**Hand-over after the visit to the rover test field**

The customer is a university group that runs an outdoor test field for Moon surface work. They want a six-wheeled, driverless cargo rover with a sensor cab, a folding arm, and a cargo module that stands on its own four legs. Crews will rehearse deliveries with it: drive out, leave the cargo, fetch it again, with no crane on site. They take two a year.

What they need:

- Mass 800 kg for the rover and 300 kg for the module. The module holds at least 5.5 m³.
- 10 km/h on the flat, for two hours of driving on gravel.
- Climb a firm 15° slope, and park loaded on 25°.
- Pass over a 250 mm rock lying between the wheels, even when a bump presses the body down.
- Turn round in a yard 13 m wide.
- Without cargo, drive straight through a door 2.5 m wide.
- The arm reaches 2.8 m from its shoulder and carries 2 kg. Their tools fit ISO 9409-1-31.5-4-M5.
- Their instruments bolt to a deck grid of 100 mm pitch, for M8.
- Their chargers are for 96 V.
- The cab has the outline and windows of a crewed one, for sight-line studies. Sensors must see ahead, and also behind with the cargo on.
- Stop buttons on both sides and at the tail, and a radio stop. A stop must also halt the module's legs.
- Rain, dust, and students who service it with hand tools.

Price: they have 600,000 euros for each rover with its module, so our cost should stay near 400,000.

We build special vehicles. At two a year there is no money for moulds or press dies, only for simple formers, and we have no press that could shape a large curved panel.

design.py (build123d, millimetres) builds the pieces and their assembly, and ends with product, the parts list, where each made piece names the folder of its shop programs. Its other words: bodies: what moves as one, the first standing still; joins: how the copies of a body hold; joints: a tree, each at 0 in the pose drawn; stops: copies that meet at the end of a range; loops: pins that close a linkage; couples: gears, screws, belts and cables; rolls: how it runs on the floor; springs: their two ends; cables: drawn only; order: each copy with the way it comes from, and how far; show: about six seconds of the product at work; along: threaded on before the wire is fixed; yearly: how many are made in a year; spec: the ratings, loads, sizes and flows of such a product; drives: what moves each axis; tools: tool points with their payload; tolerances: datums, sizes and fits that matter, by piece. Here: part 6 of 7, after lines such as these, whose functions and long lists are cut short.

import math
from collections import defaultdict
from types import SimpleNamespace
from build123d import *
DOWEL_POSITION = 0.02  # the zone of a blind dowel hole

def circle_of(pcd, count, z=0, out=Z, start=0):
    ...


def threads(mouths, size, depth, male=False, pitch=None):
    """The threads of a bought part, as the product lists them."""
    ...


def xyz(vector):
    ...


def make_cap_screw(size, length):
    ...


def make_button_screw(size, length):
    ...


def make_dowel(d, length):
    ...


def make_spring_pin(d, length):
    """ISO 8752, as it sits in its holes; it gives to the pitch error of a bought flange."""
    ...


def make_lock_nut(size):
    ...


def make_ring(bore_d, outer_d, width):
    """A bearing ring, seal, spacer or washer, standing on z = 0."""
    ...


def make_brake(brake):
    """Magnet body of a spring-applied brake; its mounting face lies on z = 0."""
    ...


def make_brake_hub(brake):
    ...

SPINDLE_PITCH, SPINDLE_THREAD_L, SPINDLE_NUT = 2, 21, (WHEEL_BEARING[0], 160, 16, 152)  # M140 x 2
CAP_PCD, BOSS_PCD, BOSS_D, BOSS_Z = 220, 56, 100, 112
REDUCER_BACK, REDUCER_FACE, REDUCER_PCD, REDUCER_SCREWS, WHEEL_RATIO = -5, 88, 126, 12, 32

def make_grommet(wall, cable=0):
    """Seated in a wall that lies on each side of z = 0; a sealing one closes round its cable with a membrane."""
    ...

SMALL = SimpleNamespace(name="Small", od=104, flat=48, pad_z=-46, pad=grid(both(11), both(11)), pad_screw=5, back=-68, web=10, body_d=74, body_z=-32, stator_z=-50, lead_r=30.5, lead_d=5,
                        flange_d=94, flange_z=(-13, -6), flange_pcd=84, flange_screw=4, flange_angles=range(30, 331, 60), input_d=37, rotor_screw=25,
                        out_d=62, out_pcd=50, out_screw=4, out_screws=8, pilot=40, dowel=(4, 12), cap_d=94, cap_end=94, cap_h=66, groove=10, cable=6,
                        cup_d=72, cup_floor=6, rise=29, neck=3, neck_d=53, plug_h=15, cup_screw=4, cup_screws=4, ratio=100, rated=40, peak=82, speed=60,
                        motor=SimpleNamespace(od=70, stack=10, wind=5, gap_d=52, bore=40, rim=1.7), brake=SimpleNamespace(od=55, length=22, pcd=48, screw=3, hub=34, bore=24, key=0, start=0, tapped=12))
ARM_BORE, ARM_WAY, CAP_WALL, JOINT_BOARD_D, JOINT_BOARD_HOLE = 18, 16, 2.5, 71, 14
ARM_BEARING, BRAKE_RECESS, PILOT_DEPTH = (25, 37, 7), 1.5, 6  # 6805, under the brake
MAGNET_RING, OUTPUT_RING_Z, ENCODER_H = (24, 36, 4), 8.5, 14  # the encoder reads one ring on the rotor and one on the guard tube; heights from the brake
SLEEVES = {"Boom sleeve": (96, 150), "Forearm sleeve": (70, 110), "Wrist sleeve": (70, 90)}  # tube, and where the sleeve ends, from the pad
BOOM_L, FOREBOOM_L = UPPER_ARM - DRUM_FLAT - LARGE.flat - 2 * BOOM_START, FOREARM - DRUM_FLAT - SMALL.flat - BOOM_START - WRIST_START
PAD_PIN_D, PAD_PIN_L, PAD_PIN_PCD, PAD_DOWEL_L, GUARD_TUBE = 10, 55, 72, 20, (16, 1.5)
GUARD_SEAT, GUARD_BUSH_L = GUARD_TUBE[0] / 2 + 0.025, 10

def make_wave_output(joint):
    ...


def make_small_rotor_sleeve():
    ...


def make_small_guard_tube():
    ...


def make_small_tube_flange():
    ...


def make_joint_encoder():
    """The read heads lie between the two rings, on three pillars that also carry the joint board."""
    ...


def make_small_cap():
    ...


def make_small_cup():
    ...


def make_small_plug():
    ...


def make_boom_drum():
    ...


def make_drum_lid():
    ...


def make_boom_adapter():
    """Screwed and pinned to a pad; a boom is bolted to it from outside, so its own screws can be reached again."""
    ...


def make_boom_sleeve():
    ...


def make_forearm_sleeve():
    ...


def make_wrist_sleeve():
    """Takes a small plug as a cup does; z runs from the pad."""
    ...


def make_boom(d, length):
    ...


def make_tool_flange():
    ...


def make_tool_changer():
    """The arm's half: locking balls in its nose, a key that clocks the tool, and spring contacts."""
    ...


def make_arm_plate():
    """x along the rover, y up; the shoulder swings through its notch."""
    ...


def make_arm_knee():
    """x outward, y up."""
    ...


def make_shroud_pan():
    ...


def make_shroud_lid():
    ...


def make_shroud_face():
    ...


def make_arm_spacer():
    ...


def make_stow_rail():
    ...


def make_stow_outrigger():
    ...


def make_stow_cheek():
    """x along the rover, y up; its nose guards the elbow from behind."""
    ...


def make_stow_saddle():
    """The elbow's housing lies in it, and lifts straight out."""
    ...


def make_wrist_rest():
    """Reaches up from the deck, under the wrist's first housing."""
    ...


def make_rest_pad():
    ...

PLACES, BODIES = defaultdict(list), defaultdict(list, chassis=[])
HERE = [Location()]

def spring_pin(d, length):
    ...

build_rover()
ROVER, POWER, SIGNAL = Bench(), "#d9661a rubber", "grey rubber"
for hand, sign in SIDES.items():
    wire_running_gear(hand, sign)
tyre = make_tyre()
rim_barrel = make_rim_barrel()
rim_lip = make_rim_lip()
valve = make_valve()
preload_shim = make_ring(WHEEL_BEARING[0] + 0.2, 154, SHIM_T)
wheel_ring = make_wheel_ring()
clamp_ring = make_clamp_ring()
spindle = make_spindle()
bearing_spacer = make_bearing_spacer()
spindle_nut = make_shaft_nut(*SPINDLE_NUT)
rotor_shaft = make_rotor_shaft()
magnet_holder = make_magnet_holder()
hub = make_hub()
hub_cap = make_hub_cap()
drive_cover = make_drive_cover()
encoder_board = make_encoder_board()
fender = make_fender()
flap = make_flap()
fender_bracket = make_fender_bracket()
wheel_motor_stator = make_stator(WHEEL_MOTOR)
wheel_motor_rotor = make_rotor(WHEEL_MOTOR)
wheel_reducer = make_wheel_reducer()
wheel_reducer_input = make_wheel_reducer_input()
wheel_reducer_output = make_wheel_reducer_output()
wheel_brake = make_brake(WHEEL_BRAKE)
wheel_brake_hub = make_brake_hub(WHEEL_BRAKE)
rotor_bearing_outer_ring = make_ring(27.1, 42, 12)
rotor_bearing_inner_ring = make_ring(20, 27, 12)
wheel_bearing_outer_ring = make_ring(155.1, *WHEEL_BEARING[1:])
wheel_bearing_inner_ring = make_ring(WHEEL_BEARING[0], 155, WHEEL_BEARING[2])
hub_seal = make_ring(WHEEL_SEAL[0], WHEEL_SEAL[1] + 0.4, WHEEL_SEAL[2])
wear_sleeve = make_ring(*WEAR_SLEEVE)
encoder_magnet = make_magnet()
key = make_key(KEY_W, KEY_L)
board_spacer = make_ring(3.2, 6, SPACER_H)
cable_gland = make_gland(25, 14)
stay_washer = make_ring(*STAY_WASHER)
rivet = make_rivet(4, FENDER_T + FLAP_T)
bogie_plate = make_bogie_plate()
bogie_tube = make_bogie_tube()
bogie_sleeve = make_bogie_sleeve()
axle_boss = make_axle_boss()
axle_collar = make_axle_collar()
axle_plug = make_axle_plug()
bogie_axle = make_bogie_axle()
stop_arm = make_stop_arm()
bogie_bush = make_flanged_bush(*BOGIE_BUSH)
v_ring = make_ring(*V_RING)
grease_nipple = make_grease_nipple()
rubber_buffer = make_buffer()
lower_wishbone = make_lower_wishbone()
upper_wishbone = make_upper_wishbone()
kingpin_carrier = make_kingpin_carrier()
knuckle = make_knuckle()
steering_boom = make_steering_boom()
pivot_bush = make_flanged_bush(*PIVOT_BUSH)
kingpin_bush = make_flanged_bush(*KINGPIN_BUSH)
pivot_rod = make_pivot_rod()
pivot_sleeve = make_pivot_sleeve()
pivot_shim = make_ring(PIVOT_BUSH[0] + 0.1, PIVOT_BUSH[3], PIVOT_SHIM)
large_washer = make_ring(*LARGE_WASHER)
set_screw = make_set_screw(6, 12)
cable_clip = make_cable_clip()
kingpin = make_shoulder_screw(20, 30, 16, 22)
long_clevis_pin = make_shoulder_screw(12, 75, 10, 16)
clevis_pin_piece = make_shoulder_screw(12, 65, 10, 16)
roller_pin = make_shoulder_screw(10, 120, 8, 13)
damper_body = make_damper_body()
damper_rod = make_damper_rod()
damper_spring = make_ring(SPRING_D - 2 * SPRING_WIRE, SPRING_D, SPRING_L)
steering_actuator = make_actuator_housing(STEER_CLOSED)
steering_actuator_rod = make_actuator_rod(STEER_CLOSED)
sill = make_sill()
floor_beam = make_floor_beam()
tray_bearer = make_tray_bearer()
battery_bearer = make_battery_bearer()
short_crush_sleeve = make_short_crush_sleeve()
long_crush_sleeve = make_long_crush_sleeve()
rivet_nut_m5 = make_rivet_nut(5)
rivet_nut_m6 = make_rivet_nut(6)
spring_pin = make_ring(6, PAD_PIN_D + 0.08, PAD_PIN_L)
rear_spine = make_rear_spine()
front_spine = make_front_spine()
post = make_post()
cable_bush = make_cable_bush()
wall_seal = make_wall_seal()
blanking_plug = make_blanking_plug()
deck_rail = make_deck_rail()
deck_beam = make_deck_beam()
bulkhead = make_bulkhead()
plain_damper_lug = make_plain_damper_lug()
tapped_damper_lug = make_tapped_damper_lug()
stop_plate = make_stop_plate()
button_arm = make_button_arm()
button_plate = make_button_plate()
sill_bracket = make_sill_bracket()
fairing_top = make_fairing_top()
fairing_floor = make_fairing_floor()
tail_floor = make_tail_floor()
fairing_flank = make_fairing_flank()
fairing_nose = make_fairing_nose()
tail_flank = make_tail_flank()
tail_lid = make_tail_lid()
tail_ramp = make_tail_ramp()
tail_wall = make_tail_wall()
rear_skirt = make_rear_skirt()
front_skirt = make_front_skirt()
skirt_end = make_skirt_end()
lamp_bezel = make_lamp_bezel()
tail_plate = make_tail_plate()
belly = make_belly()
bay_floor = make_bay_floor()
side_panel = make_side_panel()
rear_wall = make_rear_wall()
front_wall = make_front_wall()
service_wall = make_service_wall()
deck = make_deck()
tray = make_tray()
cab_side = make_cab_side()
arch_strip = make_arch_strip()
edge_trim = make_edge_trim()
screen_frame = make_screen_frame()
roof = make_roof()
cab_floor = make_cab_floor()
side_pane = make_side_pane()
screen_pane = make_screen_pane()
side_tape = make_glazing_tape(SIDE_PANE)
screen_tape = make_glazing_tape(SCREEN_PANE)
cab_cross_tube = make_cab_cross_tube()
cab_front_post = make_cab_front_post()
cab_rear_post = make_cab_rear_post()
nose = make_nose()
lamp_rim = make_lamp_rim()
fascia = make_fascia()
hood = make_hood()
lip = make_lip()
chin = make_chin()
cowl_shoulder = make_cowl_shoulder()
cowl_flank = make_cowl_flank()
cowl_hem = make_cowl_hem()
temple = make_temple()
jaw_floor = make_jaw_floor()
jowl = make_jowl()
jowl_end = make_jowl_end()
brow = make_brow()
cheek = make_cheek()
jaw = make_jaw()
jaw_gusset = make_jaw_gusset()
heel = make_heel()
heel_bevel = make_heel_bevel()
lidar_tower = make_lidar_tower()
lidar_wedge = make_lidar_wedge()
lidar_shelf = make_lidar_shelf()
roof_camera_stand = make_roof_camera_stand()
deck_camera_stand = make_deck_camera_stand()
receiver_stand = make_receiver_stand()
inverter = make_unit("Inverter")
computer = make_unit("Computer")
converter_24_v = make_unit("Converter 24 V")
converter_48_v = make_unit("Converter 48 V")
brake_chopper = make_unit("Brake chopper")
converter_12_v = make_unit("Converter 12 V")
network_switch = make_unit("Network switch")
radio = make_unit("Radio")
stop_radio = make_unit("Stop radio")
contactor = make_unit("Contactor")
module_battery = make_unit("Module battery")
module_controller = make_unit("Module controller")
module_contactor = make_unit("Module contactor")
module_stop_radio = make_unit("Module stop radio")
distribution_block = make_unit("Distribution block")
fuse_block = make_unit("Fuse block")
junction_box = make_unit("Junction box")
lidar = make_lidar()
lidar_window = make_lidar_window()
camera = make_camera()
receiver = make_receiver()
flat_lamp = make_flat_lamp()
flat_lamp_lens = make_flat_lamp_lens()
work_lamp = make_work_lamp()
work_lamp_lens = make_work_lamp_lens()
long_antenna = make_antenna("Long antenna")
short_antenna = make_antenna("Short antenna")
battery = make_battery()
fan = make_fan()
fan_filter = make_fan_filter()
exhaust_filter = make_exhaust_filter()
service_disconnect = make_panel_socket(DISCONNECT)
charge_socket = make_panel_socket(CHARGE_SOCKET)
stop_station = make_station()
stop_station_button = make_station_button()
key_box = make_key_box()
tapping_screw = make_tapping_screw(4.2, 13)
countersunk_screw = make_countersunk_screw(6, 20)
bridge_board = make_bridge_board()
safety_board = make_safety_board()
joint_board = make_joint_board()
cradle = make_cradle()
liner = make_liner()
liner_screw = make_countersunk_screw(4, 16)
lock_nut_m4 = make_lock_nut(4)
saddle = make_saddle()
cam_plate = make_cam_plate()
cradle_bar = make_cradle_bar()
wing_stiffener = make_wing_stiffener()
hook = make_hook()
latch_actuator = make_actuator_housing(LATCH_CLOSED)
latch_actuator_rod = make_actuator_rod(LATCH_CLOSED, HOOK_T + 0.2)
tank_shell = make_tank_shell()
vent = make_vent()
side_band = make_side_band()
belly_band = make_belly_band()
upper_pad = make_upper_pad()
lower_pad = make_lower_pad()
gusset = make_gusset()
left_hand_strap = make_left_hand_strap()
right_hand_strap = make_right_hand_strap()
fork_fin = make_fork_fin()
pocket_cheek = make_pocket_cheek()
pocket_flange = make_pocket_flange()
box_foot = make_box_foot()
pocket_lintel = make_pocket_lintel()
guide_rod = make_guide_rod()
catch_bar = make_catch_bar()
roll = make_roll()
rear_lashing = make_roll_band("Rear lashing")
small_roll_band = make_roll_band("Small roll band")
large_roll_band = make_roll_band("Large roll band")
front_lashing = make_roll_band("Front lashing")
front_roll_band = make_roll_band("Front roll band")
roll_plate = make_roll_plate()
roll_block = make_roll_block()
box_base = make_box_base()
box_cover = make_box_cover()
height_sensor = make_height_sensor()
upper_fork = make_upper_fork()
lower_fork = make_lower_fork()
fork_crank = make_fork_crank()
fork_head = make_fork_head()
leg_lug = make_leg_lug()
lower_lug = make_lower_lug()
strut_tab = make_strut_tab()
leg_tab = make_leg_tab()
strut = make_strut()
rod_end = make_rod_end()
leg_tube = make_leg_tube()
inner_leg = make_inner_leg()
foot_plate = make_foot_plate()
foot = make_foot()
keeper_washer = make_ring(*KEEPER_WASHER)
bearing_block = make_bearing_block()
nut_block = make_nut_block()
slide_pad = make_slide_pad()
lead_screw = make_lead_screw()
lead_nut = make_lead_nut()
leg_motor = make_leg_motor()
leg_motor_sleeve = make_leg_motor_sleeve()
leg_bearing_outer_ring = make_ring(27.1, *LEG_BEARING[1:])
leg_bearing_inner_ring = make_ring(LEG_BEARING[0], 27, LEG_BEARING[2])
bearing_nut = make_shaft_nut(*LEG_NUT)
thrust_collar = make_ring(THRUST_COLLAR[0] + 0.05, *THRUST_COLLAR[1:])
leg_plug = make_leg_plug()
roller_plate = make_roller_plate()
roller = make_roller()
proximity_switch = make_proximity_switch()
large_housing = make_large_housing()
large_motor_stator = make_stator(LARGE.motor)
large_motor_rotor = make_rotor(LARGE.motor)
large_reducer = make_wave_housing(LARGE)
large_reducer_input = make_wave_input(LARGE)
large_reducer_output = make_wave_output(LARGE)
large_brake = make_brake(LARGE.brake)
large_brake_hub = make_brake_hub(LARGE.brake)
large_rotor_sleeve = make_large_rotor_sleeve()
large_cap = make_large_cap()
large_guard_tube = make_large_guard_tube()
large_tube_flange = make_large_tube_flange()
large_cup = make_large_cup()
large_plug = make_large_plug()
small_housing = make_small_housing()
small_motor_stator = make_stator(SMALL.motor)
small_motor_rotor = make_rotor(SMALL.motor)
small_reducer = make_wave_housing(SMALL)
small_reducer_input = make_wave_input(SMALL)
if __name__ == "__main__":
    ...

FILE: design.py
    small_reducer_output = make_wave_output(SMALL)
    small_brake = make_brake(SMALL.brake)
    small_brake_hub = make_brake_hub(SMALL.brake)
    small_rotor_sleeve = make_small_rotor_sleeve()
    small_cap = make_small_cap()
    small_guard_tube = make_small_guard_tube()
    small_tube_flange = make_small_tube_flange()
    small_cup = make_small_cup()
    small_plug = make_small_plug()
    magnet_ring = make_ring(*MAGNET_RING)
    output_ring = make_ring(2 * GUARD_SEAT, *MAGNET_RING[1:])
    joint_encoder = make_joint_encoder()
    guard_bush = make_ring(GUARD_TUBE[0] + 0.1, ARM_BORE + 0.05, GUARD_BUSH_L)
    arm_bearing_outer_ring = make_ring(28.9, *ARM_BEARING[1:])
    arm_bearing_inner_ring = make_ring(ARM_BEARING[0], 28.8, ARM_BEARING[2])
    boom_drum = make_boom_drum()
    drum_lid = make_drum_lid()
    boom_adapter = make_boom_adapter()
    boom_sleeve = make_boom_sleeve()
    forearm_sleeve = make_forearm_sleeve()
    wrist_sleeve = make_wrist_sleeve()
    upper_boom = make_boom(SLEEVES["Boom sleeve"][0], BOOM_L)
    fore_boom = make_boom(SLEEVES["Forearm sleeve"][0], FOREBOOM_L)
    tool_flange = make_tool_flange()
    tool_changer = make_tool_changer()
    arm_plate = make_arm_plate()
    arm_knee = make_arm_knee()
    arm_spacer = make_arm_spacer()
    shroud_pan = make_shroud_pan()
    shroud_lid = make_shroud_lid()
    shroud_face = make_shroud_face()
    stow_rail = make_stow_rail()
    stow_outrigger = make_stow_outrigger()
    stow_cheek = make_stow_cheek()
    stow_saddle = make_stow_saddle()
    wrist_rest = make_wrist_rest()
    rest_pad = make_rest_pad()
    grommet_2_mm = make_grommet(2)
    grommet_4_mm = make_grommet(4)
    sealing_grommet_2_mm_for_14 = make_grommet(2, 14)
    sealing_grommet_4_mm_for_6 = make_grommet(4, 6)
    sealing_grommet_4_mm_for_8 = make_grommet(4, 8)
    sealing_grommet_4_mm_for_12 = make_grommet(4, 12)
    sealing_grommet_4_mm_for_14 = make_grommet(4, 14)
    lock_nut_m8 = make_lock_nut(8)
    lock_nut_m10 = make_lock_nut(10)
    lock_nut_m12 = make_lock_nut(12)
    button_screw_m4x8 = make_button_screw(4, 8)
    button_screw_m4x12 = make_button_screw(4, 12)
    button_screw_m5x6 = make_button_screw(5, 6)
    button_screw_m5x10 = make_button_screw(5, 10)
    button_screw_m5x12 = make_button_screw(5, 12)
    button_screw_m5x16 = make_button_screw(5, 16)
    button_screw_m6x16 = make_button_screw(6, 16)
    dowel_4x8 = make_dowel(4, 8)
    dowel_10x20 = make_dowel(10, 20)
    spring_pin_4x12 = make_spring_pin(4, 12)
    spring_pin_5x12 = make_spring_pin(5, 12)
    spring_pin_5x16 = make_spring_pin(5, 16)
    spring_pin_8x16 = make_spring_pin(8, 16)
    spring_pin_8x20 = make_spring_pin(8, 20)
    screw_m3x12 = make_cap_screw(3, 12)
    screw_m3x25 = make_cap_screw(3, 25)
    screw_m4x8 = make_cap_screw(4, 8)
    screw_m4x12 = make_cap_screw(4, 12)
    screw_m4x35 = make_cap_screw(4, 35)
    screw_m4x55 = make_cap_screw(4, 55)
    screw_m5x12 = make_cap_screw(5, 12)
    screw_m5x20 = make_cap_screw(5, 20)
    screw_m6x30 = make_cap_screw(6, 30)
    screw_m6x80 = make_cap_screw(6, 80)
    screw_m8x14 = make_cap_screw(8, 14)
    screw_m8x20 = make_cap_screw(8, 20)
    screw_m8x25 = make_cap_screw(8, 25)
    screw_m8x30 = make_cap_screw(8, 30)
    screw_m10x20 = make_cap_screw(10, 20)
    screw_m10x30 = make_cap_screw(10, 30)
    screw_m10x35 = make_cap_screw(10, 35)
    screw_m10x55 = make_cap_screw(10, 55)
    screw_m10x70 = make_cap_screw(10, 70)
    screw_m10x90 = make_cap_screw(10, 90)
    screw_m10x130 = make_cap_screw(10, 130)
    screw_m12x40 = make_cap_screw(12, 40)
    screw_m12x55 = make_cap_screw(12, 55)
    steel_screw_m3x25 = make_cap_screw(3, 25)
    steel_screw_m3x30 = make_cap_screw(3, 30)
    steel_screw_m3x40 = make_cap_screw(3, 40)
    steel_screw_m4x12 = make_cap_screw(4, 12)
    steel_screw_m4x14 = make_cap_screw(4, 14)
    steel_screw_m4x16 = make_cap_screw(4, 16)
    steel_screw_m5x16 = make_cap_screw(5, 16)
    steel_screw_m5x20 = make_cap_screw(5, 20)
    steel_screw_m5x25 = make_cap_screw(5, 25)
    steel_screw_m6x20 = make_cap_screw(6, 20)
    steel_screw_m6x25 = make_cap_screw(6, 25)
    steel_screw_m8x20 = make_cap_screw(8, 20)
    steel_screw_m8x30 = make_cap_screw(8, 30)
    steel_screw_m8x35 = make_cap_screw(8, 35)
    steel_screw_m8x50 = make_cap_screw(8, 50)
    steel_screw_m8x60 = make_cap_screw(8, 60)
    steel_screw_m10x20 = make_cap_screw(10, 20)
    steel_screw_m10x45 = make_cap_screw(10, 45)
    steel_screw_m12x120 = make_cap_screw(12, 120)
    assembly = Compound(children=[
        *[place * tyre for place in PLACES["Tyre"]],  # Tyre
        *[place * rim_barrel for place in PLACES["Rim barrel"]],  # Rim barrel
        *[place * rim_lip for place in PLACES["Rim lip"]],  # Rim lip
        *[place * valve for place in PLACES["Valve"]],  # Valve
        *[place * preload_shim for place in PLACES["Preload shim"]],  # Preload shim
        *[place * wheel_ring for place in PLACES["Wheel ring"]],  # Wheel ring
        *[place * clamp_ring for place in PLACES["Clamp ring"]],  # Clamp ring
        *[place * spindle for place in PLACES["Spindle"]],  # Spindle
        *[place * bearing_spacer for place in PLACES["Bearing spacer"]],  # Bearing spacer
        *[place * spindle_nut for place in PLACES["Spindle nut"]],  # Spindle nut
        *[place * rotor_shaft for place in PLACES["Rotor shaft"]],  # Rotor shaft
        *[place * magnet_holder for place in PLACES["Magnet holder"]],  # Magnet holder
        *[place * hub for place in PLACES["Hub"]],  # Hub
        *[place * hub_cap for place in PLACES["Hub cap"]],  # Hub cap
        *[place * drive_cover for place in PLACES["Drive cover"]],  # Drive cover
        *[place * encoder_board for place in PLACES["Encoder board"]],  # Encoder board
        *[place * fender for place in PLACES["Fender"]],  # Fender
        *[place * flap for place in PLACES["Flap"]],  # Flap
        *[place * fender_bracket for place in PLACES["Fender bracket"]],  # Fender bracket
        *[place * wheel_motor_stator for place in PLACES["Wheel motor stator"]],  # Wheel motor stator
        *[place * wheel_motor_rotor for place in PLACES["Wheel motor rotor"]],  # Wheel motor rotor
        *[place * wheel_reducer for place in PLACES["Wheel reducer"]],  # Wheel reducer
        *[place * wheel_reducer_input for place in PLACES["Wheel reducer input"]],  # Wheel reducer input
        *[place * wheel_reducer_output for place in PLACES["Wheel reducer output"]],  # Wheel reducer output
        *[place * wheel_brake for place in PLACES["Wheel brake"]],  # Wheel brake
        *[place * wheel_brake_hub for place in PLACES["Wheel brake hub"]],  # Wheel brake hub
        *[place * rotor_bearing_outer_ring for place in PLACES["Rotor bearing outer ring"]],  # Rotor bearing outer ring
        *[place * rotor_bearing_inner_ring for place in PLACES["Rotor bearing inner ring"]],  # Rotor bearing inner ring
        *[place * wheel_bearing_outer_ring for place in PLACES["Wheel bearing outer ring"]],  # Wheel bearing outer ring
        *[place * wheel_bearing_inner_ring for place in PLACES["Wheel bearing inner ring"]],  # Wheel bearing inner ring
        *[place * hub_seal for place in PLACES["Hub seal"]],  # Hub seal
        *[place * wear_sleeve for place in PLACES["Wear sleeve"]],  # Wear sleeve
        *[place * encoder_magnet for place in PLACES["Encoder magnet"]],  # Encoder magnet
        *[place * key for place in PLACES["Key"]],  # Key
        *[place * board_spacer for place in PLACES["Board spacer"]],  # Board spacer
        *[place * cable_gland for place in PLACES["Cable gland"]],  # Cable gland
        *[place * stay_washer for place in PLACES["Stay washer"]],  # Stay washer
        *[place * rivet for place in PLACES["Rivet"]],  # Rivet
        *[place * bogie_plate for place in PLACES["Bogie plate"]],  # Bogie plate
        *[place * bogie_tube for place in PLACES["Bogie tube"]],  # Bogie tube
        *[place * bogie_sleeve for place in PLACES["Bogie sleeve"]],  # Bogie sleeve
        *[place * axle_boss for place in PLACES["Axle boss"]],  # Axle boss
        *[place * axle_collar for place in PLACES["Axle collar"]],  # Axle collar
        *[place * axle_plug for place in PLACES["Axle plug"]],  # Axle plug
        *[place * bogie_axle for place in PLACES["Bogie axle"]],  # Bogie axle
        *[place * stop_arm for place in PLACES["Stop arm"]],  # Stop arm
        *[place * bogie_bush for place in PLACES["Bogie bush"]],  # Bogie bush
        *[place * v_ring for place in PLACES["V-ring"]],  # V-ring
        *[place * grease_nipple for place in PLACES["Grease nipple"]],  # Grease nipple
        *[place * rubber_buffer for place in PLACES["Rubber buffer"]],  # Rubber buffer
        *[place * lower_wishbone for place in PLACES["Lower wishbone"]],  # Lower wishbone
        *[place * upper_wishbone for place in PLACES["Upper wishbone"]],  # Upper wishbone
        *[place * kingpin_carrier for place in PLACES["Kingpin carrier"]],  # Kingpin carrier
        *[place * knuckle for place in PLACES["Knuckle"]],  # Knuckle
        *[place * steering_boom for place in PLACES["Steering boom"]],  # Steering boom
        *[place * pivot_bush for place in PLACES["Pivot bush"]],  # Pivot bush
        *[place * kingpin_bush for place in PLACES["Kingpin bush"]],  # Kingpin bush
        *[place * pivot_rod for place in PLACES["Pivot rod"]],  # Pivot rod
        *[place * pivot_sleeve for place in PLACES["Pivot sleeve"]],  # Pivot sleeve
        *[place * pivot_shim for place in PLACES["Pivot shim"]],  # Pivot shim
        *[place * large_washer for place in PLACES["Large washer"]],  # Large washer
        *[place * set_screw for place in PLACES["Set screw"]],  # Set screw
        *[place * cable_clip for place in PLACES["Cable clip"]],  # Cable clip
        *[place * kingpin for place in PLACES["Kingpin"]],  # Kingpin
        *[place * long_clevis_pin for place in PLACES["Long clevis pin"]],  # Long clevis pin
        *[place * clevis_pin_piece for place in PLACES["Clevis pin"]],  # Clevis pin
        *[place * roller_pin for place in PLACES["Roller pin"]],  # Roller pin
        *[place * damper_body for place in PLACES["Damper body"]],  # Damper body
        *[place * damper_rod for place in PLACES["Damper rod"]],  # Damper rod
        *[place * damper_spring for place in PLACES["Damper spring"]],  # Damper spring
        *[place * steering_actuator for place in PLACES["Steering actuator"]],  # Steering actuator
        *[place * steering_actuator_rod for place in PLACES["Steering actuator rod"]],  # Steering actuator rod
        *[place * sill for place in PLACES["Sill"]],  # Sill
        *[place * floor_beam for place in PLACES["Floor beam"]],  # Floor beam
        *[place * tray_bearer for place in PLACES["Tray bearer"]],  # Tray bearer
        *[place * battery_bearer for place in PLACES["Battery bearer"]],  # Battery bearer
        *[place * short_crush_sleeve for place in PLACES["Short crush sleeve"]],  # Short crush sleeve
        *[place * long_crush_sleeve for place in PLACES["Long crush sleeve"]],  # Long crush sleeve
        *[place * rivet_nut_m5 for place in PLACES["Rivet nut M5"]],  # Rivet nut M5
        *[place * rivet_nut_m6 for place in PLACES["Rivet nut M6"]],  # Rivet nut M6
        *[place * spring_pin for place in PLACES["Spring pin"]],  # Spring pin
        *[place * rear_spine for place in PLACES["Rear spine"]],  # Rear spine
        *[place * front_spine for place in PLACES["Front spine"]],  # Front spine
        *[place * post for place in PLACES["Post"]],  # Post
        *[place * cable_bush for place in PLACES["Cable bush"]],  # Cable bush
        *[place * wall_seal for place in PLACES["Wall seal"]],  # Wall seal
        *[place * blanking_plug for place in PLACES["Blanking plug"]],  # Blanking plug
        *[place * deck_rail for place in PLACES["Deck rail"]],  # Deck rail
        *[place * deck_beam for place in PLACES["Deck beam"]],  # Deck beam
        *[place * bulkhead for place in PLACES["Bulkhead"]],  # Bulkhead
        *[place * plain_damper_lug for place in PLACES["Plain damper lug"]],  # Plain damper lug
        *[place * tapped_damper_lug for place in PLACES["Tapped damper lug"]],  # Tapped damper lug
        *[place * stop_plate for place in PLACES["Stop plate"]],  # Stop plate
        *[place * button_arm for place in PLACES["Button arm"]],  # Button arm
        *[place * button_plate for place in PLACES["Button plate"]],  # Button plate
        *[place * sill_bracket for place in PLACES["Sill bracket"]],  # Sill bracket
        *[place * fairing_top for place in PLACES["Fairing top"]],  # Fairing top
        *[place * fairing_floor for place in PLACES["Fairing floor"]],  # Fairing floor
        *[place * tail_floor for place in PLACES["Tail floor"]],  # Tail floor
        *[place * fairing_flank for place in PLACES["Fairing flank"]],  # Fairing flank
        *[place * fairing_nose for place in PLACES["Fairing nose"]],  # Fairing nose
        *[place * tail_flank for place in PLACES["Tail flank"]],  # Tail flank
        *[place * tail_lid for place in PLACES["Tail lid"]],  # Tail lid
        *[place * tail_ramp for place in PLACES["Tail ramp"]],  # Tail ramp
        *[place * tail_wall for place in PLACES["Tail wall"]],  # Tail wall
        *[place * rear_skirt for place in PLACES["Rear skirt"]],  # Rear skirt
        *[place * front_skirt for place in PLACES["Front skirt"]],  # Front skirt
        *[place * skirt_end for place in PLACES["Skirt end"]],  # Skirt end
        *[place * lamp_bezel for place in PLACES["Lamp bezel"]],  # Lamp bezel
        *[place * tail_plate for place in PLACES["Tail plate"]],  # Tail plate
        *[place * belly for place in PLACES["Belly"]],  # Belly
        *[place * bay_floor for place in PLACES["Bay floor"]],  # Bay floor
        *[place * side_panel for place in PLACES["Side panel"]],  # Side panel
        *[place * rear_wall for place in PLACES["Rear wall"]],  # Rear wall
        *[place * front_wall for place in PLACES["Front wall"]],  # Front wall
        *[place * service_wall for place in PLACES["Service wall"]],  # Service wall
        *[place * deck for place in PLACES["Deck"]],  # Deck
        *[place * tray for place in PLACES["Tray"]],  # Tray
        *[place * cab_side for place in PLACES["Cab side"]],  # Cab side
        *[place * arch_strip for place in PLACES["Arch strip"]],  # Arch strip
        *[place * edge_trim for place in PLACES["Edge trim"]],  # Edge trim
        *[place * screen_frame for place in PLACES["Screen frame"]],  # Screen frame
        *[place * roof for place in PLACES["Roof"]],  # Roof
        *[place * cab_floor for place in PLACES["Cab floor"]],  # Cab floor
        *[place * side_pane for place in PLACES["Side pane"]],  # Side pane
        *[place * screen_pane for place in PLACES["Screen pane"]],  # Screen pane
        *[place * side_tape for place in PLACES["Side tape"]],  # Side tape
        *[place * screen_tape for place in PLACES["Screen tape"]],  # Screen tape
        *[place * cab_cross_tube for place in PLACES["Cab cross tube"]],  # Cab cross tube
        *[place * cab_front_post for place in PLACES["Cab front post"]],  # Cab front post
        *[place * cab_rear_post for place in PLACES["Cab rear post"]],  # Cab rear post
        *[place * nose for place in PLACES["Nose"]],  # Nose
        *[place * lamp_rim for place in PLACES["Lamp rim"]],  # Lamp rim
        *[place * fascia for place in PLACES["Fascia"]],  # Fascia
        *[place * hood for place in PLACES["Hood"]],  # Hood
        *[place * lip for place in PLACES["Lip"]],  # Lip
        *[place * chin for place in PLACES["Chin"]],  # Chin
        *[place * cowl_shoulder for place in PLACES["Cowl shoulder"]],  # Cowl shoulder
        *[place * cowl_flank for place in PLACES["Cowl flank"]],  # Cowl flank
        *[place * cowl_hem for place in PLACES["Cowl hem"]],  # Cowl hem
        *[place * temple for place in PLACES["Temple"]],  # Temple
        *[place * jaw_floor for place in PLACES["Jaw floor"]],  # Jaw floor
        *[place * jowl for place in PLACES["Jowl"]],  # Jowl
        *[place * jowl_end for place in PLACES["Jowl end"]],  # Jowl end
        *[place * brow for place in PLACES["Brow"]],  # Brow
        *[place * cheek for place in PLACES["Cheek"]],  # Cheek
        *[place * jaw for place in PLACES["Jaw"]],  # Jaw
        *[place * jaw_gusset for place in PLACES["Jaw gusset"]],  # Jaw gusset
        *[place * heel for place in PLACES["Heel"]],  # Heel
        *[place * heel_bevel for place in PLACES["Heel bevel"]],  # Heel bevel
        *[place * lidar_tower for place in PLACES["Lidar tower"]],  # Lidar tower

        *[place * lidar_wedge for place in PLACES["Lidar wedge"]],  # Lidar wedge
        *[place * lidar_shelf for place in PLACES["Lidar shelf"]],  # Lidar shelf
        *[place * roof_camera_stand for place in PLACES["Roof camera stand"]],  # Roof camera stand
        *[place * deck_camera_stand for place in PLACES["Deck camera stand"]],  # Deck camera stand
        *[place * receiver_stand for place in PLACES["Receiver stand"]],  # Receiver stand
        *[place * inverter for place in PLACES["Inverter"]],  # Inverter
        *[place * computer for place in PLACES["Computer"]],  # Computer
        *[place * converter_24_v for place in PLACES["Converter 24 V"]],  # Converter 24 V
        *[place * converter_48_v for place in PLACES["Converter 48 V"]],  # Converter 48 V
        *[place * brake_chopper for place in PLACES["Brake chopper"]],  # Brake chopper
        *[place * converter_12_v for place in PLACES["Converter 12 V"]],  # Converter 12 V
        *[place * network_switch for place in PLACES["Network switch"]],  # Network switch
        *[place * radio for place in PLACES["Radio"]],  # Radio
        *[place * stop_radio for place in PLACES["Stop radio"]],  # Stop radio
        *[place * contactor for place in PLACES["Contactor"]],  # Contactor
        *[place * module_battery for place in PLACES["Module battery"]],  # Module battery
        *[place * module_controller for place in PLACES["Module controller"]],  # Module controller
        *[place * module_contactor for place in PLACES["Module contactor"]],  # Module contactor
        *[place * module_stop_radio for place in PLACES["Module stop radio"]],  # Module stop radio
        *[place * distribution_block for place in PLACES["Distribution block"]],  # Distribution block
        *[place * fuse_block for place in PLACES["Fuse block"]],  # Fuse block
        *[place * junction_box for place in PLACES["Junction box"]],  # Junction box
        *[place * lidar for place in PLACES["Lidar"]],  # Lidar
        *[place * lidar_window for place in PLACES["Lidar window"]],  # Lidar window
        *[place * camera for place in PLACES["Camera"]],  # Camera
        *[place * receiver for place in PLACES["Receiver"]],  # Receiver
        *[place * flat_lamp for place in PLACES["Flat lamp"]],  # Flat lamp
        *[place * flat_lamp_lens for place in PLACES["Flat lamp lens"]],  # Flat lamp lens
        *[place * work_lamp for place in PLACES["Work lamp"]],  # Work lamp
        *[place * work_lamp_lens for place in PLACES["Work lamp lens"]],  # Work lamp lens
        *[place * long_antenna for place in PLACES["Long antenna"]],  # Long antenna
        *[place * short_antenna for place in PLACES["Short antenna"]],  # Short antenna
        *[place * battery for place in PLACES["Battery"]],  # Battery
        *[place * fan for place in PLACES["Fan"]],  # Fan
        *[place * fan_filter for place in PLACES["Fan filter"]],  # Fan filter
        *[place * exhaust_filter for place in PLACES["Exhaust filter"]],  # Exhaust filter
        *[place * service_disconnect for place in PLACES["Service disconnect"]],  # Service disconnect
        *[place * charge_socket for place in PLACES["Charge socket"]],  # Charge socket
        *[place * stop_station for place in PLACES["Stop station"]],  # Stop station
        *[place * stop_station_button for place in PLACES["Stop station button"]],  # Stop station button
        *[place * key_box for place in PLACES["Key box"]],  # Key box
        *[place * tapping_screw for place in PLACES["Tapping screw"]],  # Tapping screw
        *[place * countersunk_screw for place in PLACES["Countersunk screw"]],  # Countersunk screw
        *[place * bridge_board for place in PLACES["Bridge board"]],  # Bridge board
        *[place * safety_board for place in PLACES["Safety board"]],  # Safety board
        *[place * joint_board for place in PLACES["Joint board"]],  # Joint board
        *[place * cradle for place in PLACES["Cradle"]],  # Cradle
        *[place * liner for place in PLACES["Liner"]],  # Liner
        *[place * liner_screw for place in PLACES["Liner screw"]],  # Liner screw
        *[place * lock_nut_m4 for place in PLACES["Lock nut M4"]],  # Lock nut M4
        *[place * saddle for place in PLACES["Saddle"]],  # Saddle
        *[place * cam_plate for place in PLACES["Cam plate"]],  # Cam plate
        *[place * cradle_bar for place in PLACES["Cradle bar"]],  # Cradle bar
        *[place * wing_stiffener for place in PLACES["Wing stiffener"]],  # Wing stiffener
        *[place * hook for place in PLACES["Hook"]],  # Hook
        *[place * latch_actuator for place in PLACES["Latch actuator"]],  # Latch actuator
        *[place * latch_actuator_rod for place in PLACES["Latch actuator rod"]],  # Latch actuator rod
        *[place * tank_shell for place in PLACES["Tank shell"]],  # Tank shell
        *[place * vent for place in PLACES["Vent"]],  # Vent
        *[place * side_band for place in PLACES["Side band"]],  # Side band
        *[place * belly_band for place in PLACES["Belly band"]],  # Belly band
        *[place * upper_pad for place in PLACES["Upper pad"]],  # Upper pad
        *[place * lower_pad for place in PLACES["Lower pad"]],  # Lower pad
        *[place * gusset for place in PLACES["Gusset"]],  # Gusset
        *[place * left_hand_strap for place in PLACES["Left-hand strap"]],  # Left-hand strap
        *[place * right_hand_strap for place in PLACES["Right-hand strap"]],  # Right-hand strap
        *[place * fork_fin for place in PLACES["Fork fin"]],  # Fork fin
        *[place * pocket_cheek for place in PLACES["Pocket cheek"]],  # Pocket cheek
        *[place * pocket_flange for place in PLACES["Pocket flange"]],  # Pocket flange
        *[place * box_foot for place in PLACES["Box foot"]],  # Box foot
        *[place * pocket_lintel for place in PLACES["Pocket lintel"]],  # Pocket lintel
        *[place * guide_rod for place in PLACES["Guide rod"]],  # Guide rod
        *[place * catch_bar for place in PLACES["Catch bar"]],  # Catch bar
        *[place * roll for place in PLACES["Roll"]],  # Roll
        *[place * rear_lashing for place in PLACES["Rear lashing"]],  # Rear lashing
        *[place * small_roll_band for place in PLACES["Small roll band"]],  # Small roll band
        *[place * large_roll_band for place in PLACES["Large roll band"]],  # Large roll band
        *[place * front_lashing for place in PLACES["Front lashing"]],  # Front lashing
        *[place * front_roll_band for place in PLACES["Front roll band"]],  # Front roll band
        *[place * roll_plate for place in PLACES["Roll plate"]],  # Roll plate
        *[place * roll_block for place in PLACES["Roll block"]],  # Roll block
        *[place * box_base for place in PLACES["Box base"]],  # Box base
        *[place * box_cover for place in PLACES["Box cover"]],  # Box cover
        *[place * height_sensor for place in PLACES["Height sensor"]],  # Height sensor
        *[place * upper_fork for place in PLACES["Upper fork"]],  # Upper fork
        *[place * lower_fork for place in PLACES["Lower fork"]],  # Lower fork
        *[place * fork_crank for place in PLACES["Fork crank"]],  # Fork crank
        *[place * fork_head for place in PLACES["Fork head"]],  # Fork head
        *[place * leg_lug for place in PLACES["Leg lug"]],  # Leg lug
        *[place * lower_lug for place in PLACES["Lower lug"]],  # Lower lug
        *[place * strut_tab for place in PLACES["Strut tab"]],  # Strut tab
        *[place * leg_tab for place in PLACES["Leg tab"]],  # Leg tab
        *[place * strut for place in PLACES["Strut"]],  # Strut
        *[place * rod_end for place in PLACES["Rod end"]],  # Rod end
        *[place * leg_tube for place in PLACES["Leg tube"]],  # Leg tube
        *[place * inner_leg for place in PLACES["Inner leg"]],  # Inner leg
        *[place * foot_plate for place in PLACES["Foot plate"]],  # Foot plate
        *[place * foot for place in PLACES["Foot"]],  # Foot
        *[place * keeper_washer for place in PLACES["Keeper washer"]],  # Keeper washer
        *[place * bearing_block for place in PLACES["Bearing block"]],  # Bearing block
        *[place * nut_block for place in PLACES["Nut block"]],  # Nut block
        *[place * slide_pad for place in PLACES["Slide pad"]],  # Slide pad
        *[place * lead_screw for place in PLACES["Lead screw"]],  # Lead screw
        *[place * lead_nut for place in PLACES["Lead nut"]],  # Lead nut
        *[place * leg_motor for place in PLACES["Leg motor"]],  # Leg motor
        *[place * leg_motor_sleeve for place in PLACES["Leg motor sleeve"]],  # Leg motor sleeve
        *[place * leg_bearing_outer_ring for place in PLACES["Leg bearing outer ring"]],  # Leg bearing outer ring
        *[place * leg_bearing_inner_ring for place in PLACES["Leg bearing inner ring"]],  # Leg bearing inner ring
        *[place * bearing_nut for place in PLACES["Bearing nut"]],  # Bearing nut
        *[place * thrust_collar for place in PLACES["Thrust collar"]],  # Thrust collar
        *[place * leg_plug for place in PLACES["Leg plug"]],  # Leg plug
        *[place * roller_plate for place in PLACES["Roller plate"]],  # Roller plate
        *[place * roller for place in PLACES["Roller"]],  # Roller
        *[place * proximity_switch for place in PLACES["Proximity switch"]],  # Proximity switch
        *[place * large_housing for place in PLACES["Large housing"]],  # Large housing
        *[place * large_motor_stator for place in PLACES["Large motor stator"]],  # Large motor stator
        *[place * large_motor_rotor for place in PLACES["Large motor rotor"]],  # Large motor rotor
        *[place * large_reducer for place in PLACES["Large reducer"]],  # Large reducer
        *[place * large_reducer_input for place in PLACES["Large reducer input"]],  # Large reducer input
        *[place * large_reducer_output for place in PLACES["Large reducer output"]],  # Large reducer output
        *[place * large_brake for place in PLACES["Large brake"]],  # Large brake
        *[place * large_brake_hub for place in PLACES["Large brake hub"]],  # Large brake hub
        *[place * large_rotor_sleeve for place in PLACES["Large rotor sleeve"]],  # Large rotor sleeve
        *[place * large_cap for place in PLACES["Large cap"]],  # Large cap
        *[place * large_guard_tube for place in PLACES["Large guard tube"]],  # Large guard tube
        *[place * large_tube_flange for place in PLACES["Large tube flange"]],  # Large tube flange
        *[place * large_cup for place in PLACES["Large cup"]],  # Large cup
        *[place * large_plug for place in PLACES["Large plug"]],  # Large plug
        *[place * small_housing for place in PLACES["Small housing"]],  # Small housing
        *[place * small_motor_stator for place in PLACES["Small motor stator"]],  # Small motor stator
        *[place * small_motor_rotor for place in PLACES["Small motor rotor"]],  # Small motor rotor
        *[place * small_reducer for place in PLACES["Small reducer"]],  # Small reducer
        *[place * small_reducer_input for place in PLACES["Small reducer input"]],  # Small reducer input
        *[place * small_reducer_output for place in PLACES["Small reducer output"]],  # Small reducer output
        *[place * small_brake for place in PLACES["Small brake"]],  # Small brake
        *[place * small_brake_hub for place in PLACES["Small brake hub"]],  # Small brake hub
        *[place * small_rotor_sleeve for place in PLACES["Small rotor sleeve"]],  # Small rotor sleeve
        *[place * small_cap for place in PLACES["Small cap"]],  # Small cap
        *[place * small_guard_tube for place in PLACES["Small guard tube"]],  # Small guard tube
        *[place * small_tube_flange for place in PLACES["Small tube flange"]],  # Small tube flange
        *[place * small_cup for place in PLACES["Small cup"]],  # Small cup
        *[place * small_plug for place in PLACES["Small plug"]],  # Small plug
        *[place * magnet_ring for place in PLACES["Magnet ring"]],  # Magnet ring
        *[place * output_ring for place in PLACES["Output ring"]],  # Output ring
        *[place * joint_encoder for place in PLACES["Joint encoder"]],  # Joint encoder
        *[place * guard_bush for place in PLACES["Guard bush"]],  # Guard bush
        *[place * arm_bearing_outer_ring for place in PLACES["Arm bearing outer ring"]],  # Arm bearing outer ring
        *[place * arm_bearing_inner_ring for place in PLACES["Arm bearing inner ring"]],  # Arm bearing inner ring
        *[place * boom_drum for place in PLACES["Boom drum"]],  # Boom drum
        *[place * drum_lid for place in PLACES["Drum lid"]],  # Drum lid
        *[place * boom_adapter for place in PLACES["Boom adapter"]],  # Boom adapter
        *[place * boom_sleeve for place in PLACES["Boom sleeve"]],  # Boom sleeve
        *[place * forearm_sleeve for place in PLACES["Forearm sleeve"]],  # Forearm sleeve
        *[place * wrist_sleeve for place in PLACES["Wrist sleeve"]],  # Wrist sleeve
        *[place * upper_boom for place in PLACES["Upper boom"]],  # Upper boom
        *[place * fore_boom for place in PLACES["Fore boom"]],  # Fore boom
        *[place * tool_flange for place in PLACES["Tool flange"]],  # Tool flange
        *[place * tool_changer for place in PLACES["Tool changer"]],  # Tool changer
        *[place * arm_plate for place in PLACES["Arm plate"]],  # Arm plate
        *[place * arm_knee for place in PLACES["Arm knee"]],  # Arm knee
        *[place * arm_spacer for place in PLACES["Arm spacer"]],  # Arm spacer
        *[place * shroud_pan for place in PLACES["Shroud pan"]],  # Shroud pan
        *[place * shroud_lid for place in PLACES["Shroud lid"]],  # Shroud lid
        *[place * shroud_face for place in PLACES["Shroud face"]],  # Shroud face
        *[place * stow_rail for place in PLACES["Stow rail"]],  # Stow rail
        *[place * stow_outrigger for place in PLACES["Stow outrigger"]],  # Stow outrigger
        *[place * stow_cheek for place in PLACES["Stow cheek"]],  # Stow cheek
        *[place * stow_saddle for place in PLACES["Stow saddle"]],  # Stow saddle
        *[place * wrist_rest for place in PLACES["Wrist rest"]],  # Wrist rest
        *[place * rest_pad for place in PLACES["Rest pad"]],  # Rest pad
        *[place * grommet_2_mm for place in PLACES["Grommet 2 mm"]],  # Grommet 2 mm
        *[place * grommet_4_mm for place in PLACES["Grommet 4 mm"]],  # Grommet 4 mm
        *[place * sealing_grommet_2_mm_for_14 for place in PLACES["Sealing grommet 2 mm for 14"]],  # Sealing grommet 2 mm for 14
        *[place * sealing_grommet_4_mm_for_6 for place in PLACES["Sealing grommet 4 mm for 6"]],  # Sealing grommet 4 mm for 6
        *[place * sealing_grommet_4_mm_for_8 for place in PLACES["Sealing grommet 4 mm for 8"]],  # Sealing grommet 4 mm for 8
        *[place * sealing_grommet_4_mm_for_12 for place in PLACES["Sealing grommet 4 mm for 12"]],  # Sealing grommet 4 mm for 12
        *[place * sealing_grommet_4_mm_for_14 for place in PLACES["Sealing grommet 4 mm for 14"]],  # Sealing grommet 4 mm for 14
        *[place * lock_nut_m8 for place in PLACES["Lock nut M8"]],  # Lock nut M8
        *[place * lock_nut_m10 for place in PLACES["Lock nut M10"]],  # Lock nut M10
        *[place * lock_nut_m12 for place in PLACES["Lock nut M12"]],  # Lock nut M12
        *[place * button_screw_m4x8 for place in PLACES["Button screw M4x8"]],  # Button screw M4x8
        *[place * button_screw_m4x12 for place in PLACES["Button screw M4x12"]],  # Button screw M4x12
        *[place * button_screw_m5x6 for place in PLACES["Button screw M5x6"]],  # Button screw M5x6
        *[place * button_screw_m5x10 for place in PLACES["Button screw M5x10"]],  # Button screw M5x10
        *[place * button_screw_m5x12 for place in PLACES["Button screw M5x12"]],  # Button screw M5x12
        *[place * button_screw_m5x16 for place in PLACES["Button screw M5x16"]],  # Button screw M5x16
        *[place * button_screw_m6x16 for place in PLACES["Button screw M6x16"]],  # Button screw M6x16
        *[place * dowel_4x8 for place in PLACES["Dowel 4x8"]],  # Dowel 4x8
        *[place * dowel_10x20 for place in PLACES["Dowel 10x20"]],  # Dowel 10x20
        *[place * spring_pin_4x12 for place in PLACES["Spring pin 4x12"]],  # Spring pin 4x12
        *[place * spring_pin_5x12 for place in PLACES["Spring pin 5x12"]],  # Spring pin 5x12
        *[place * spring_pin_5x16 for place in PLACES["Spring pin 5x16"]],  # Spring pin 5x16
        *[place * spring_pin_8x16 for place in PLACES["Spring pin 8x16"]],  # Spring pin 8x16
        *[place * spring_pin_8x20 for place in PLACES["Spring pin 8x20"]],  # Spring pin 8x20
        *[place * screw_m3x12 for place in PLACES["Screw M3x12"]],  # Screw M3x12
        *[place * screw_m3x25 for place in PLACES["Screw M3x25"]],  # Screw M3x25
        *[place * screw_m4x8 for place in PLACES["Screw M4x8"]],  # Screw M4x8
        *[place * screw_m4x12 for place in PLACES["Screw M4x12"]],  # Screw M4x12
        *[place * screw_m4x35 for place in PLACES["Screw M4x35"]],  # Screw M4x35
        *[place * screw_m4x55 for place in PLACES["Screw M4x55"]],  # Screw M4x55
        *[place * screw_m5x12 for place in PLACES["Screw M5x12"]],  # Screw M5x12
        *[place * screw_m5x20 for place in PLACES["Screw M5x20"]],  # Screw M5x20
        *[place * screw_m6x30 for place in PLACES["Screw M6x30"]],  # Screw M6x30
        *[place * screw_m6x80 for place in PLACES["Screw M6x80"]],  # Screw M6x80
        *[place * screw_m8x14 for place in PLACES["Screw M8x14"]],  # Screw M8x14
        *[place * screw_m8x20 for place in PLACES["Screw M8x20"]],  # Screw M8x20
        *[place * screw_m8x25 for place in PLACES["Screw M8x25"]],  # Screw M8x25
        *[place * screw_m8x30 for place in PLACES["Screw M8x30"]],  # Screw M8x30
        *[place * screw_m10x20 for place in PLACES["Screw M10x20"]],  # Screw M10x20
        *[place * screw_m10x30 for place in PLACES["Screw M10x30"]],  # Screw M10x30
        *[place * screw_m10x35 for place in PLACES["Screw M10x35"]],  # Screw M10x35
        *[place * screw_m10x55 for place in PLACES["Screw M10x55"]],  # Screw M10x55
        *[place * screw_m10x70 for place in PLACES["Screw M10x70"]],  # Screw M10x70
        *[place * screw_m10x90 for place in PLACES["Screw M10x90"]],  # Screw M10x90
        *[place * screw_m10x130 for place in PLACES["Screw M10x130"]],  # Screw M10x130
        *[place * screw_m12x40 for place in PLACES["Screw M12x40"]],  # Screw M12x40
        *[place * screw_m12x55 for place in PLACES["Screw M12x55"]],  # Screw M12x55
        *[place * steel_screw_m3x25 for place in PLACES["Steel screw M3x25"]],  # Steel screw M3x25
        *[place * steel_screw_m3x30 for place in PLACES["Steel screw M3x30"]],  # Steel screw M3x30
        *[place * steel_screw_m3x40 for place in PLACES["Steel screw M3x40"]],  # Steel screw M3x40
        *[place * steel_screw_m4x12 for place in PLACES["Steel screw M4x12"]],  # Steel screw M4x12
        *[place * steel_screw_m4x14 for place in PLACES["Steel screw M4x14"]],  # Steel screw M4x14
        *[place * steel_screw_m4x16 for place in PLACES["Steel screw M4x16"]],  # Steel screw M4x16
        *[place * steel_screw_m5x16 for place in PLACES["Steel screw M5x16"]],  # Steel screw M5x16
        *[place * steel_screw_m5x20 for place in PLACES["Steel screw M5x20"]],  # Steel screw M5x20
        *[place * steel_screw_m5x25 for place in PLACES["Steel screw M5x25"]],  # Steel screw M5x25
        *[place * steel_screw_m6x20 for place in PLACES["Steel screw M6x20"]],  # Steel screw M6x20
        *[place * steel_screw_m6x25 for place in PLACES["Steel screw M6x25"]],  # Steel screw M6x25
        *[place * steel_screw_m8x20 for place in PLACES["Steel screw M8x20"]],  # Steel screw M8x20
        *[place * steel_screw_m8x30 for place in PLACES["Steel screw M8x30"]],  # Steel screw M8x30
        *[place * steel_screw_m8x35 for place in PLACES["Steel screw M8x35"]],  # Steel screw M8x35
        *[place * steel_screw_m8x50 for place in PLACES["Steel screw M8x50"]],  # Steel screw M8x50
        *[place * steel_screw_m8x60 for place in PLACES["Steel screw M8x60"]],  # Steel screw M8x60
        *[place * steel_screw_m10x20 for place in PLACES["Steel screw M10x20"]],  # Steel screw M10x20
        *[place * steel_screw_m10x45 for place in PLACES["Steel screw M10x45"]],  # Steel screw M10x45
        *[place * steel_screw_m12x120 for place in PLACES["Steel screw M12x120"]],  # Steel screw M12x120
    ])


def made(folder, material, finish, **more):
    return {"folder": folder, "material": material, "finish": finish, **more}


def bought(name, material=None, finish=None, grams=None, **more):
    return {key: value for key, value in {"bought": name, "material": material, "finish": finish, "grams": grams, **more}.items() if value}


def dowel_holes(mouths, d):
    """Holes that are reamed in one set-up, at a close position."""
    return [{"at": xyz((mouth * Pos(0, 0, -d / 2)).position), "d": d, "size": "H7", "position": DOWEL_POSITION} for mouth in mouths]


product = {
    "name": "Lunar cargo rover",
    "yearly": 2,
    "pieces": {
        "Tyre": bought("off-road tyre 30 x 9 R16 with tube, 400 kg", "rubber NR", "#1e1e20 rubber", 12500),
        "Rim barrel": made("rim_barrel", "aluminium 5052-H32", "#c9a24e anodised aluminium"),
        "Rim lip": made("rim_lip", "aluminium 5052-H32", "#c9a24e anodised aluminium"),
        "Valve": bought("tyre valve TR13 with cap", "rubber EPDM", "black rubber", 8),
        "Preload shim": bought("laminated shim 140 x 154 x 0.5", "stainless steel", "stainless steel"),
        "Wheel ring": made("wheel_ring", "aluminium 6061-T6", "aluminium"),
        "Clamp ring": made("clamp_ring", "aluminium 6061-T6", "#c9a24e anodised aluminium"),
        "Spindle": made("spindle", "aluminium 6061-T6", "#17181b anodised aluminium"),
        "Bearing spacer": made("bearing_spacer", "aluminium 6061-T6", "aluminium"),
        "Spindle nut": bought("self-locking precision nut M140 x 2, 160 x 16", "steel", "blackened steel", 560, threads=threads([Pos(0, 0, SPINDLE_NUT[2])], SPINDLE_NUT[0], SPINDLE_NUT[2], pitch=SPINDLE_PITCH)),
        "Rotor shaft": made("rotor_shaft", "steel C45", "steel"),
        "Magnet holder": made("magnet_holder", "aluminium 6061-T6", "aluminium"),
        "Hub": made("hub", "aluminium 6061-T6", "#17181b anodised aluminium"),
        "Hub cap": made("hub_cap", "aluminium 6061-T6", "polished aluminium"),
        "Drive cover": made("drive_cover", "aluminium 6061-T6", "#17181b anodised aluminium"),
        "Encoder board": made("encoder_board", "FR4", "green"),
        "Fender": made("fender", "ASA", "#e4e4de plastic"),
        "Flap": made("flap", "aluminium 5052-H32", "#26282c paint"),
        "Fender bracket": made("fender_bracket", "aluminium 5052-H32", "#17181b paint"),
        "Wheel motor stator": bought("frameless motor 115 x 50, bore 72, 8.2 N m, wound for 96 V 2900 rpm 2.5 kW, Hall sensors and thermistor", "steel and copper", "copper", 1470),
        "Wheel motor rotor": bought("frameless motor 115 x 50, bore 72, 8.2 N m, wound for 96 V 2900 rpm 2.5 kW, Hall sensors and thermistor", "steel and neodymium", "nickel", 680),
        "Wheel reducer": bought("planetary reducer, flange output, size 115, two stages, 32 to 1, 260 N m, 650 N m peak", "alloy steel", "grey steel", 4200),
        "Wheel reducer input": bought("planetary reducer, flange output, size 115, two stages, 32 to 1, 260 N m, 650 N m peak", "alloy steel", "steel", 180),
        "Wheel reducer output": bought("planetary reducer, flange output, size 115, two stages, 32 to 1, 260 N m, 650 N m peak", "alloy steel", "steel", 1500, threads=threads(circle_of(BOSS_PCD, 6, REDUCER_FACE), 8, 14)),
        "Wheel brake": bought("spring-applied brake 12 N m, 24 V 24 W, bore 19, 86 x 42", "steel", "zinc steel", 1250),
        "Wheel brake hub": bought("spring-applied brake 12 N m, 24 V 24 W, bore 19, 86 x 42", "steel", "steel", 160),
        "Rotor bearing outer ring": bought("BEARING 6004"),
        "Rotor bearing inner ring": bought("BEARING 6004"),
        "Wheel bearing outer ring": bought("angular contact ball bearing 71828, 140 x 175 x 18", "bearing steel", "steel", 450),
        "Wheel bearing inner ring": bought("angular contact ball bearing 71828, 140 x 175 x 18", "bearing steel", "steel", 350),
        "Hub seal": bought("radial shaft seal 150 x 180 x 13 with dust lip", "rubber NBR", "black rubber", 130),
        "Wear sleeve": bought("thin-walled wear sleeve for a 150 shaft, 26 wide, ground", "stainless steel", "stainless steel", 28),
        "Encoder magnet": bought("encoder magnet 6 x 3, diametrically magnetised", "neodymium", "nickel", 0.6),
        "Key": bought("parallel key DIN 6885 A 6 x 6 x 20", "steel C45", "steel"),
        "Board spacer": bought("nylon spacer 3.2 x 6 x 6", "PA6", "white plastic"),
        "Cable gland": bought("elbow cable gland M25 x 1.5, IP68", "PA6", "black plastic", 40, threads=threads(HERE, 25, 6, True, 1.5)),
        "Stay washer": bought("washer ISO 7089 M5", "stainless steel", "stainless steel"),
        "Rivet": bought("RIVET 4x5", "aluminium", "#17181b paint"),
        "Bogie plate": made("bogie_plate", "aluminium 6061-T6", "#45484c paint"),
        "Bogie tube": made("bogie_tube", "aluminium 6061-T6", "#45484c paint"),
        "Bogie sleeve": made("bogie_sleeve", "aluminium 6061-T6", "#45484c paint"),
        "Axle boss": made("axle_boss", "aluminium 6061-T6", "#45484c paint"),
        "Axle collar": made("axle_collar", "aluminium 6061-T6", "#17181b anodised aluminium"),
        "Axle plug": bought("rubber tube plug 60 x 10", "rubber EPDM", "black rubber"),
        "Bogie axle": made("bogie_axle", "alloy steel 42CrMo4", "chrome"),
        "Stop arm": made("stop_arm", "aluminium 6061-T6", "#45484c paint"),
        "Bogie bush": bought("flanged bronze bush 60 x 68 x 40", "sintered bronze", "bronze"),
        "V-ring": bought("V-ring seal V-75A", "rubber NBR", "black rubber", 8),
        "Grease nipple": bought("grease nipple DIN 71412 A M6 x 1", "steel", "zinc steel", 3, threads=threads(HERE, 6, 5.5, True)),
        "Rubber buffer": bought("rubber buffer 60 x 15 with stud M10", "rubber NR", "black rubber", 90, threads=threads(HERE, 10, 18, True)),
        "Lower wishbone": made("lower_wishbone", "aluminium 6061-T6", "#17181b anodised aluminium"),
        "Upper wishbone": made("upper_wishbone", "aluminium 6061-T6", "#17181b anodised aluminium"),
        "Kingpin carrier": made("kingpin_carrier", "aluminium 6061-T6", "#e4e4de paint"),
        "Knuckle": made("knuckle", "aluminium 6061-T6", "#e4e4de paint"),
        "Steering boom": made("steering_boom", "aluminium 6061-T6", "#e4e4de paint"),
        "Pivot bush": bought("flanged bronze bush 20 x 24 x 25", "sintered bronze", "bronze"),
        "Kingpin bush": bought("flanged bronze bush 20 x 24 x 25", "sintered bronze", "bronze"),
        "Pivot rod": made("pivot_rod", "alloy steel 42CrMo4", "chrome"),
        "Pivot sleeve": made("pivot_sleeve", "alloy steel 42CrMo4", "chrome"),
        "Pivot shim": bought("laminated shim 20 x 32 x 3, peeled to fit", "stainless steel", "stainless steel"),
        "Large washer": bought("large washer ISO 7093 M10", "stainless steel", "stainless steel"),
        "Set screw": bought("ISO4026 M6x12", "stainless steel A2", "stainless steel"),
        "Cable clip": bought("cushioned P-clip for a 14 mm cable", "stainless steel", "stainless steel", 8),
        "Kingpin": bought("shoulder screw ISO 7379 20 x 30, M16, 12.9, with locking patch", "alloy steel", "zinc flake steel", threads=threads(HERE, 16, 22, True)),
        "Long clevis pin": bought("shoulder screw ISO 7379 12 x 75, M10, 12.9", "alloy steel", "zinc flake steel", threads=threads(HERE, 10, 16, True)),
        "Clevis pin": bought("shoulder screw ISO 7379 12 x 65, M10, 12.9", "alloy steel", "zinc flake steel", threads=threads(HERE, 10, 16, True)),
        "Roller pin": bought("shoulder screw ISO 7379 10 x 120, M8, 12.9, with locking patch", "alloy steel", "zinc flake steel", threads=threads(HERE, 8, 13, True)),
        "Damper body": bought("coil-over damper, 500 between eyes, stroke 80, spring 45 N/mm and 320 free, with adjustable seat", "aluminium", "aluminium", 1100),
        "Damper rod": bought("coil-over damper, 500 between eyes, stroke 80, spring 45 N/mm and 320 free, with adjustable seat", "steel", "chrome", 800),
        "Damper spring": bought("coil-over damper, 500 between eyes, stroke 80, spring 45 N/mm and 320 free, with adjustable seat", "spring steel", "#c0281e paint", 2100),
        "Steering actuator": bought("ball screw linear actuator 24 V 14 A, 3500 N, 55 mm/s, stroke 200, with brake and position sensor", "aluminium", "#17181b paint", 2600),
        "Steering actuator rod": bought("ball screw linear actuator 24 V 14 A, 3500 N, 55 mm/s, stroke 200, with brake and position sensor", "stainless steel", "chrome", 700),
        "Sill": made("sill", "aluminium 6061-T6", "#45484c paint"),
        "Floor beam": made("floor_beam", "aluminium 6061-T6", "#45484c paint"),
        "Tray bearer": made("tray_bearer", "aluminium 6061-T6", "#45484c paint"),
        "Battery bearer": made("battery_bearer", "aluminium 6061-T6", "#45484c paint"),
        "Short crush sleeve": made("short_crush_sleeve", "aluminium 6061-T6", "#45484c paint"),
        "Long crush sleeve": made("long_crush_sleeve", "aluminium 6061-T6", "#45484c paint"),
        "Rivet nut M5": bought("blind rivet nut M5, flush head, knurled", "stainless steel A2", "stainless steel", threads=threads(HERE, 5, 12)),
        "Rivet nut M6": bought("blind rivet nut M6, flush head, knurled", "stainless steel A2", "stainless steel", threads=threads(HERE, 6, 15)),
        "Spring pin": bought("slotted spring pin ISO 8752 10 x 55", "spring steel", "blackened steel"),
        "Rear spine": made("rear_spine", "aluminium 6061-T6", "#45484c paint"),
        "Front spine": made("front_spine", "aluminium 6061-T6", "#45484c paint"),
        "Post": made("post", "aluminium 6061-T6", "#45484c paint"),
        "Cable bush": bought("rubber cable sleeve for a 16 mm hole, cut to length", "rubber EPDM", "black rubber"),
        "Wall seal": bought("self-adhesive sponge rubber strip 8 x 12, cut to length", "rubber EPDM", "black rubber", 30),
        "Blanking plug": bought("rubber plug for a 16 mm hole", "rubber EPDM", "black rubber"),
        "Deck rail": made("deck_rail", "aluminium 6061-T6", "#45484c paint"),
        "Deck beam": made("deck_beam", "aluminium 6061-T6", "#45484c paint"),
        "Bulkhead": made("bulkhead", "aluminium 6061-T6", "#45484c paint"),
        "Plain damper lug": made("plain_damper_lug", "aluminium 6061-T6", "#45484c paint"),
        "Tapped damper lug": made("tapped_damper_lug", "aluminium 6061-T6", "#45484c paint"),
        "Stop plate": made("stop_plate", "aluminium 6061-T6", "#45484c paint"),
        "Button arm": made("button_arm", "aluminium 6061-T6", "#45484c paint"),
        "Button plate": made("button_plate", "aluminium 6061-T6", "#45484c paint"),
        "Sill bracket": made("sill_bracket", "aluminium 6061-T6", "aluminium"),
        "Fairing top": made("fairing_top", "aluminium 5052-H32", "#e4e4de paint"),
        "Fairing floor": made("fairing_floor", "aluminium 5052-H32", "#e4e4de paint"),
        "Tail floor": made("tail_floor", "aluminium 5052-H32", "#e4e4de paint"),
        "Fairing flank": made("fairing_flank", "aluminium 5052-H32", "#e4e4de paint"),
        "Fairing nose": made("fairing_nose", "aluminium 5052-H32", "#e4e4de paint"),
        "Tail flank": made("tail_flank", "aluminium 5052-H32", "#e4e4de paint"),
        "Tail lid": made("tail_lid", "aluminium 5052-H32", "#e4e4de paint"),
        "Tail ramp": made("tail_ramp", "aluminium 5052-H32", "#e4e4de paint"),
        "Tail wall": made("tail_wall", "aluminium 5052-H32", "#e4e4de paint"),
        "Rear skirt": made("rear_skirt", "aluminium 5052-H32", "#e4e4de paint"),
        "Front skirt": made("front_skirt", "aluminium 5052-H32", "#e4e4de paint"),
        "Skirt end": made("skirt_end", "aluminium 5052-H32", "#e4e4de paint"),
        "Lamp bezel": made("lamp_bezel", "aluminium 5052-H32", "#17181b paint"),
        "Tail plate": made("tail_plate", "aluminium 5052-H32", "#e4e4de paint"),
        "Belly": made("belly", "aluminium 5052-H32", "#45484c paint"),
        "Bay floor": made("bay_floor", "aluminium 5052-H32", "#b9bcbc paint"),
        "Side panel": made("side_panel", "aluminium 5052-H32", "#45484c paint"),
        "Rear wall": made("rear_wall", "aluminium 5052-H32", "#45484c paint"),
        "Front wall": made("front_wall", "aluminium 5052-H32", "#26282c paint"),
        "Service wall": made("service_wall", "aluminium 5052-H32", "#8d9192 paint"),
        "Deck": made("deck", "aluminium 5052-H32", "#26282c paint"),
        "Tray": made("tray", "aluminium 5052-H32", "aluminium"),
        "Cab side": made("cab_side", "aluminium 5052-H32", "#e4e4de paint"),
        "Arch strip": made("arch_strip", "aluminium 5052-H32", "#e4e4de paint"),
        "Edge trim": bought("self-adhesive rubber edge trim 12 x 8, cut to length", "rubber EPDM", "black rubber"),
        "Screen frame": made("screen_frame", "aluminium 5052-H32", "#e4e4de paint"),
        "Roof": made("roof", "aluminium 5052-H32", "#e4e4de paint"),
        "Cab floor": made("cab_floor", "aluminium 5052-H32", "#e4e4de paint"),
        "Side pane": made("side_pane", "acrylic", "#38343c plastic"),
        "Screen pane": made("screen_pane", "acrylic", "#4a4852 plastic"),
        "Side tape": bought("structural glazing tape 6 x 2, closed-cell, cut to length", "acrylic foam", "black rubber", 26),
        "Screen tape": bought("structural glazing tape 6 x 2, closed-cell, cut to length", "acrylic foam", "black rubber", 36),
        "Cab cross tube": made("cab_cross_tube", "aluminium 6061-T6", "#e4e4de paint"),
        "Cab front post": made("cab_front_post", "aluminium 6061-T6", "#e4e4de paint"),
        "Cab rear post": made("cab_rear_post", "aluminium 6061-T6", "#e4e4de paint"),
        "Nose": made("nose", "aluminium 5052-H32", "#e4e4de paint"),
        "Lamp rim": made("lamp_rim", "aluminium 5052-H32", "#e4e4de paint"),
        "Fascia": made("fascia", "aluminium 5052-H32", "#17181b paint"),
        "Hood": made("hood", "aluminium 5052-H32", "#e4e4de paint"),
        "Lip": made("lip", "aluminium 5052-H32", "#e4e4de paint"),
        "Chin": made("chin", "aluminium 5052-H32", "#e4e4de paint"),
        "Cowl shoulder": made("cowl_shoulder", "aluminium 5052-H32", "#e4e4de paint"),
        "Cowl flank": made("cowl_flank", "aluminium 5052-H32", "#e4e4de paint"),
        "Cowl hem": made("cowl_hem", "aluminium 5052-H32", "#e4e4de paint"),
        "Temple": made("temple", "aluminium 5052-H32", "#e4e4de paint"),
        "Jaw floor": made("jaw_floor", "aluminium 5052-H32", "#e4e4de paint"),
        "Jowl": made("jowl", "aluminium 5052-H32", "#e4e4de paint"),
        "Jowl end": made("jowl_end", "aluminium 5052-H32", "#e4e4de paint"),
        "Brow": made("brow", "aluminium 5052-H32", "#e4e4de paint"),
        "Cheek": made("cheek", "aluminium 5052-H32", "#e4e4de paint"),
        "Jaw": made("jaw", "aluminium 5052-H32", "#e4e4de paint"),
        "Jaw gusset": made("jaw_gusset", "aluminium 5052-H32", "#e4e4de paint"),
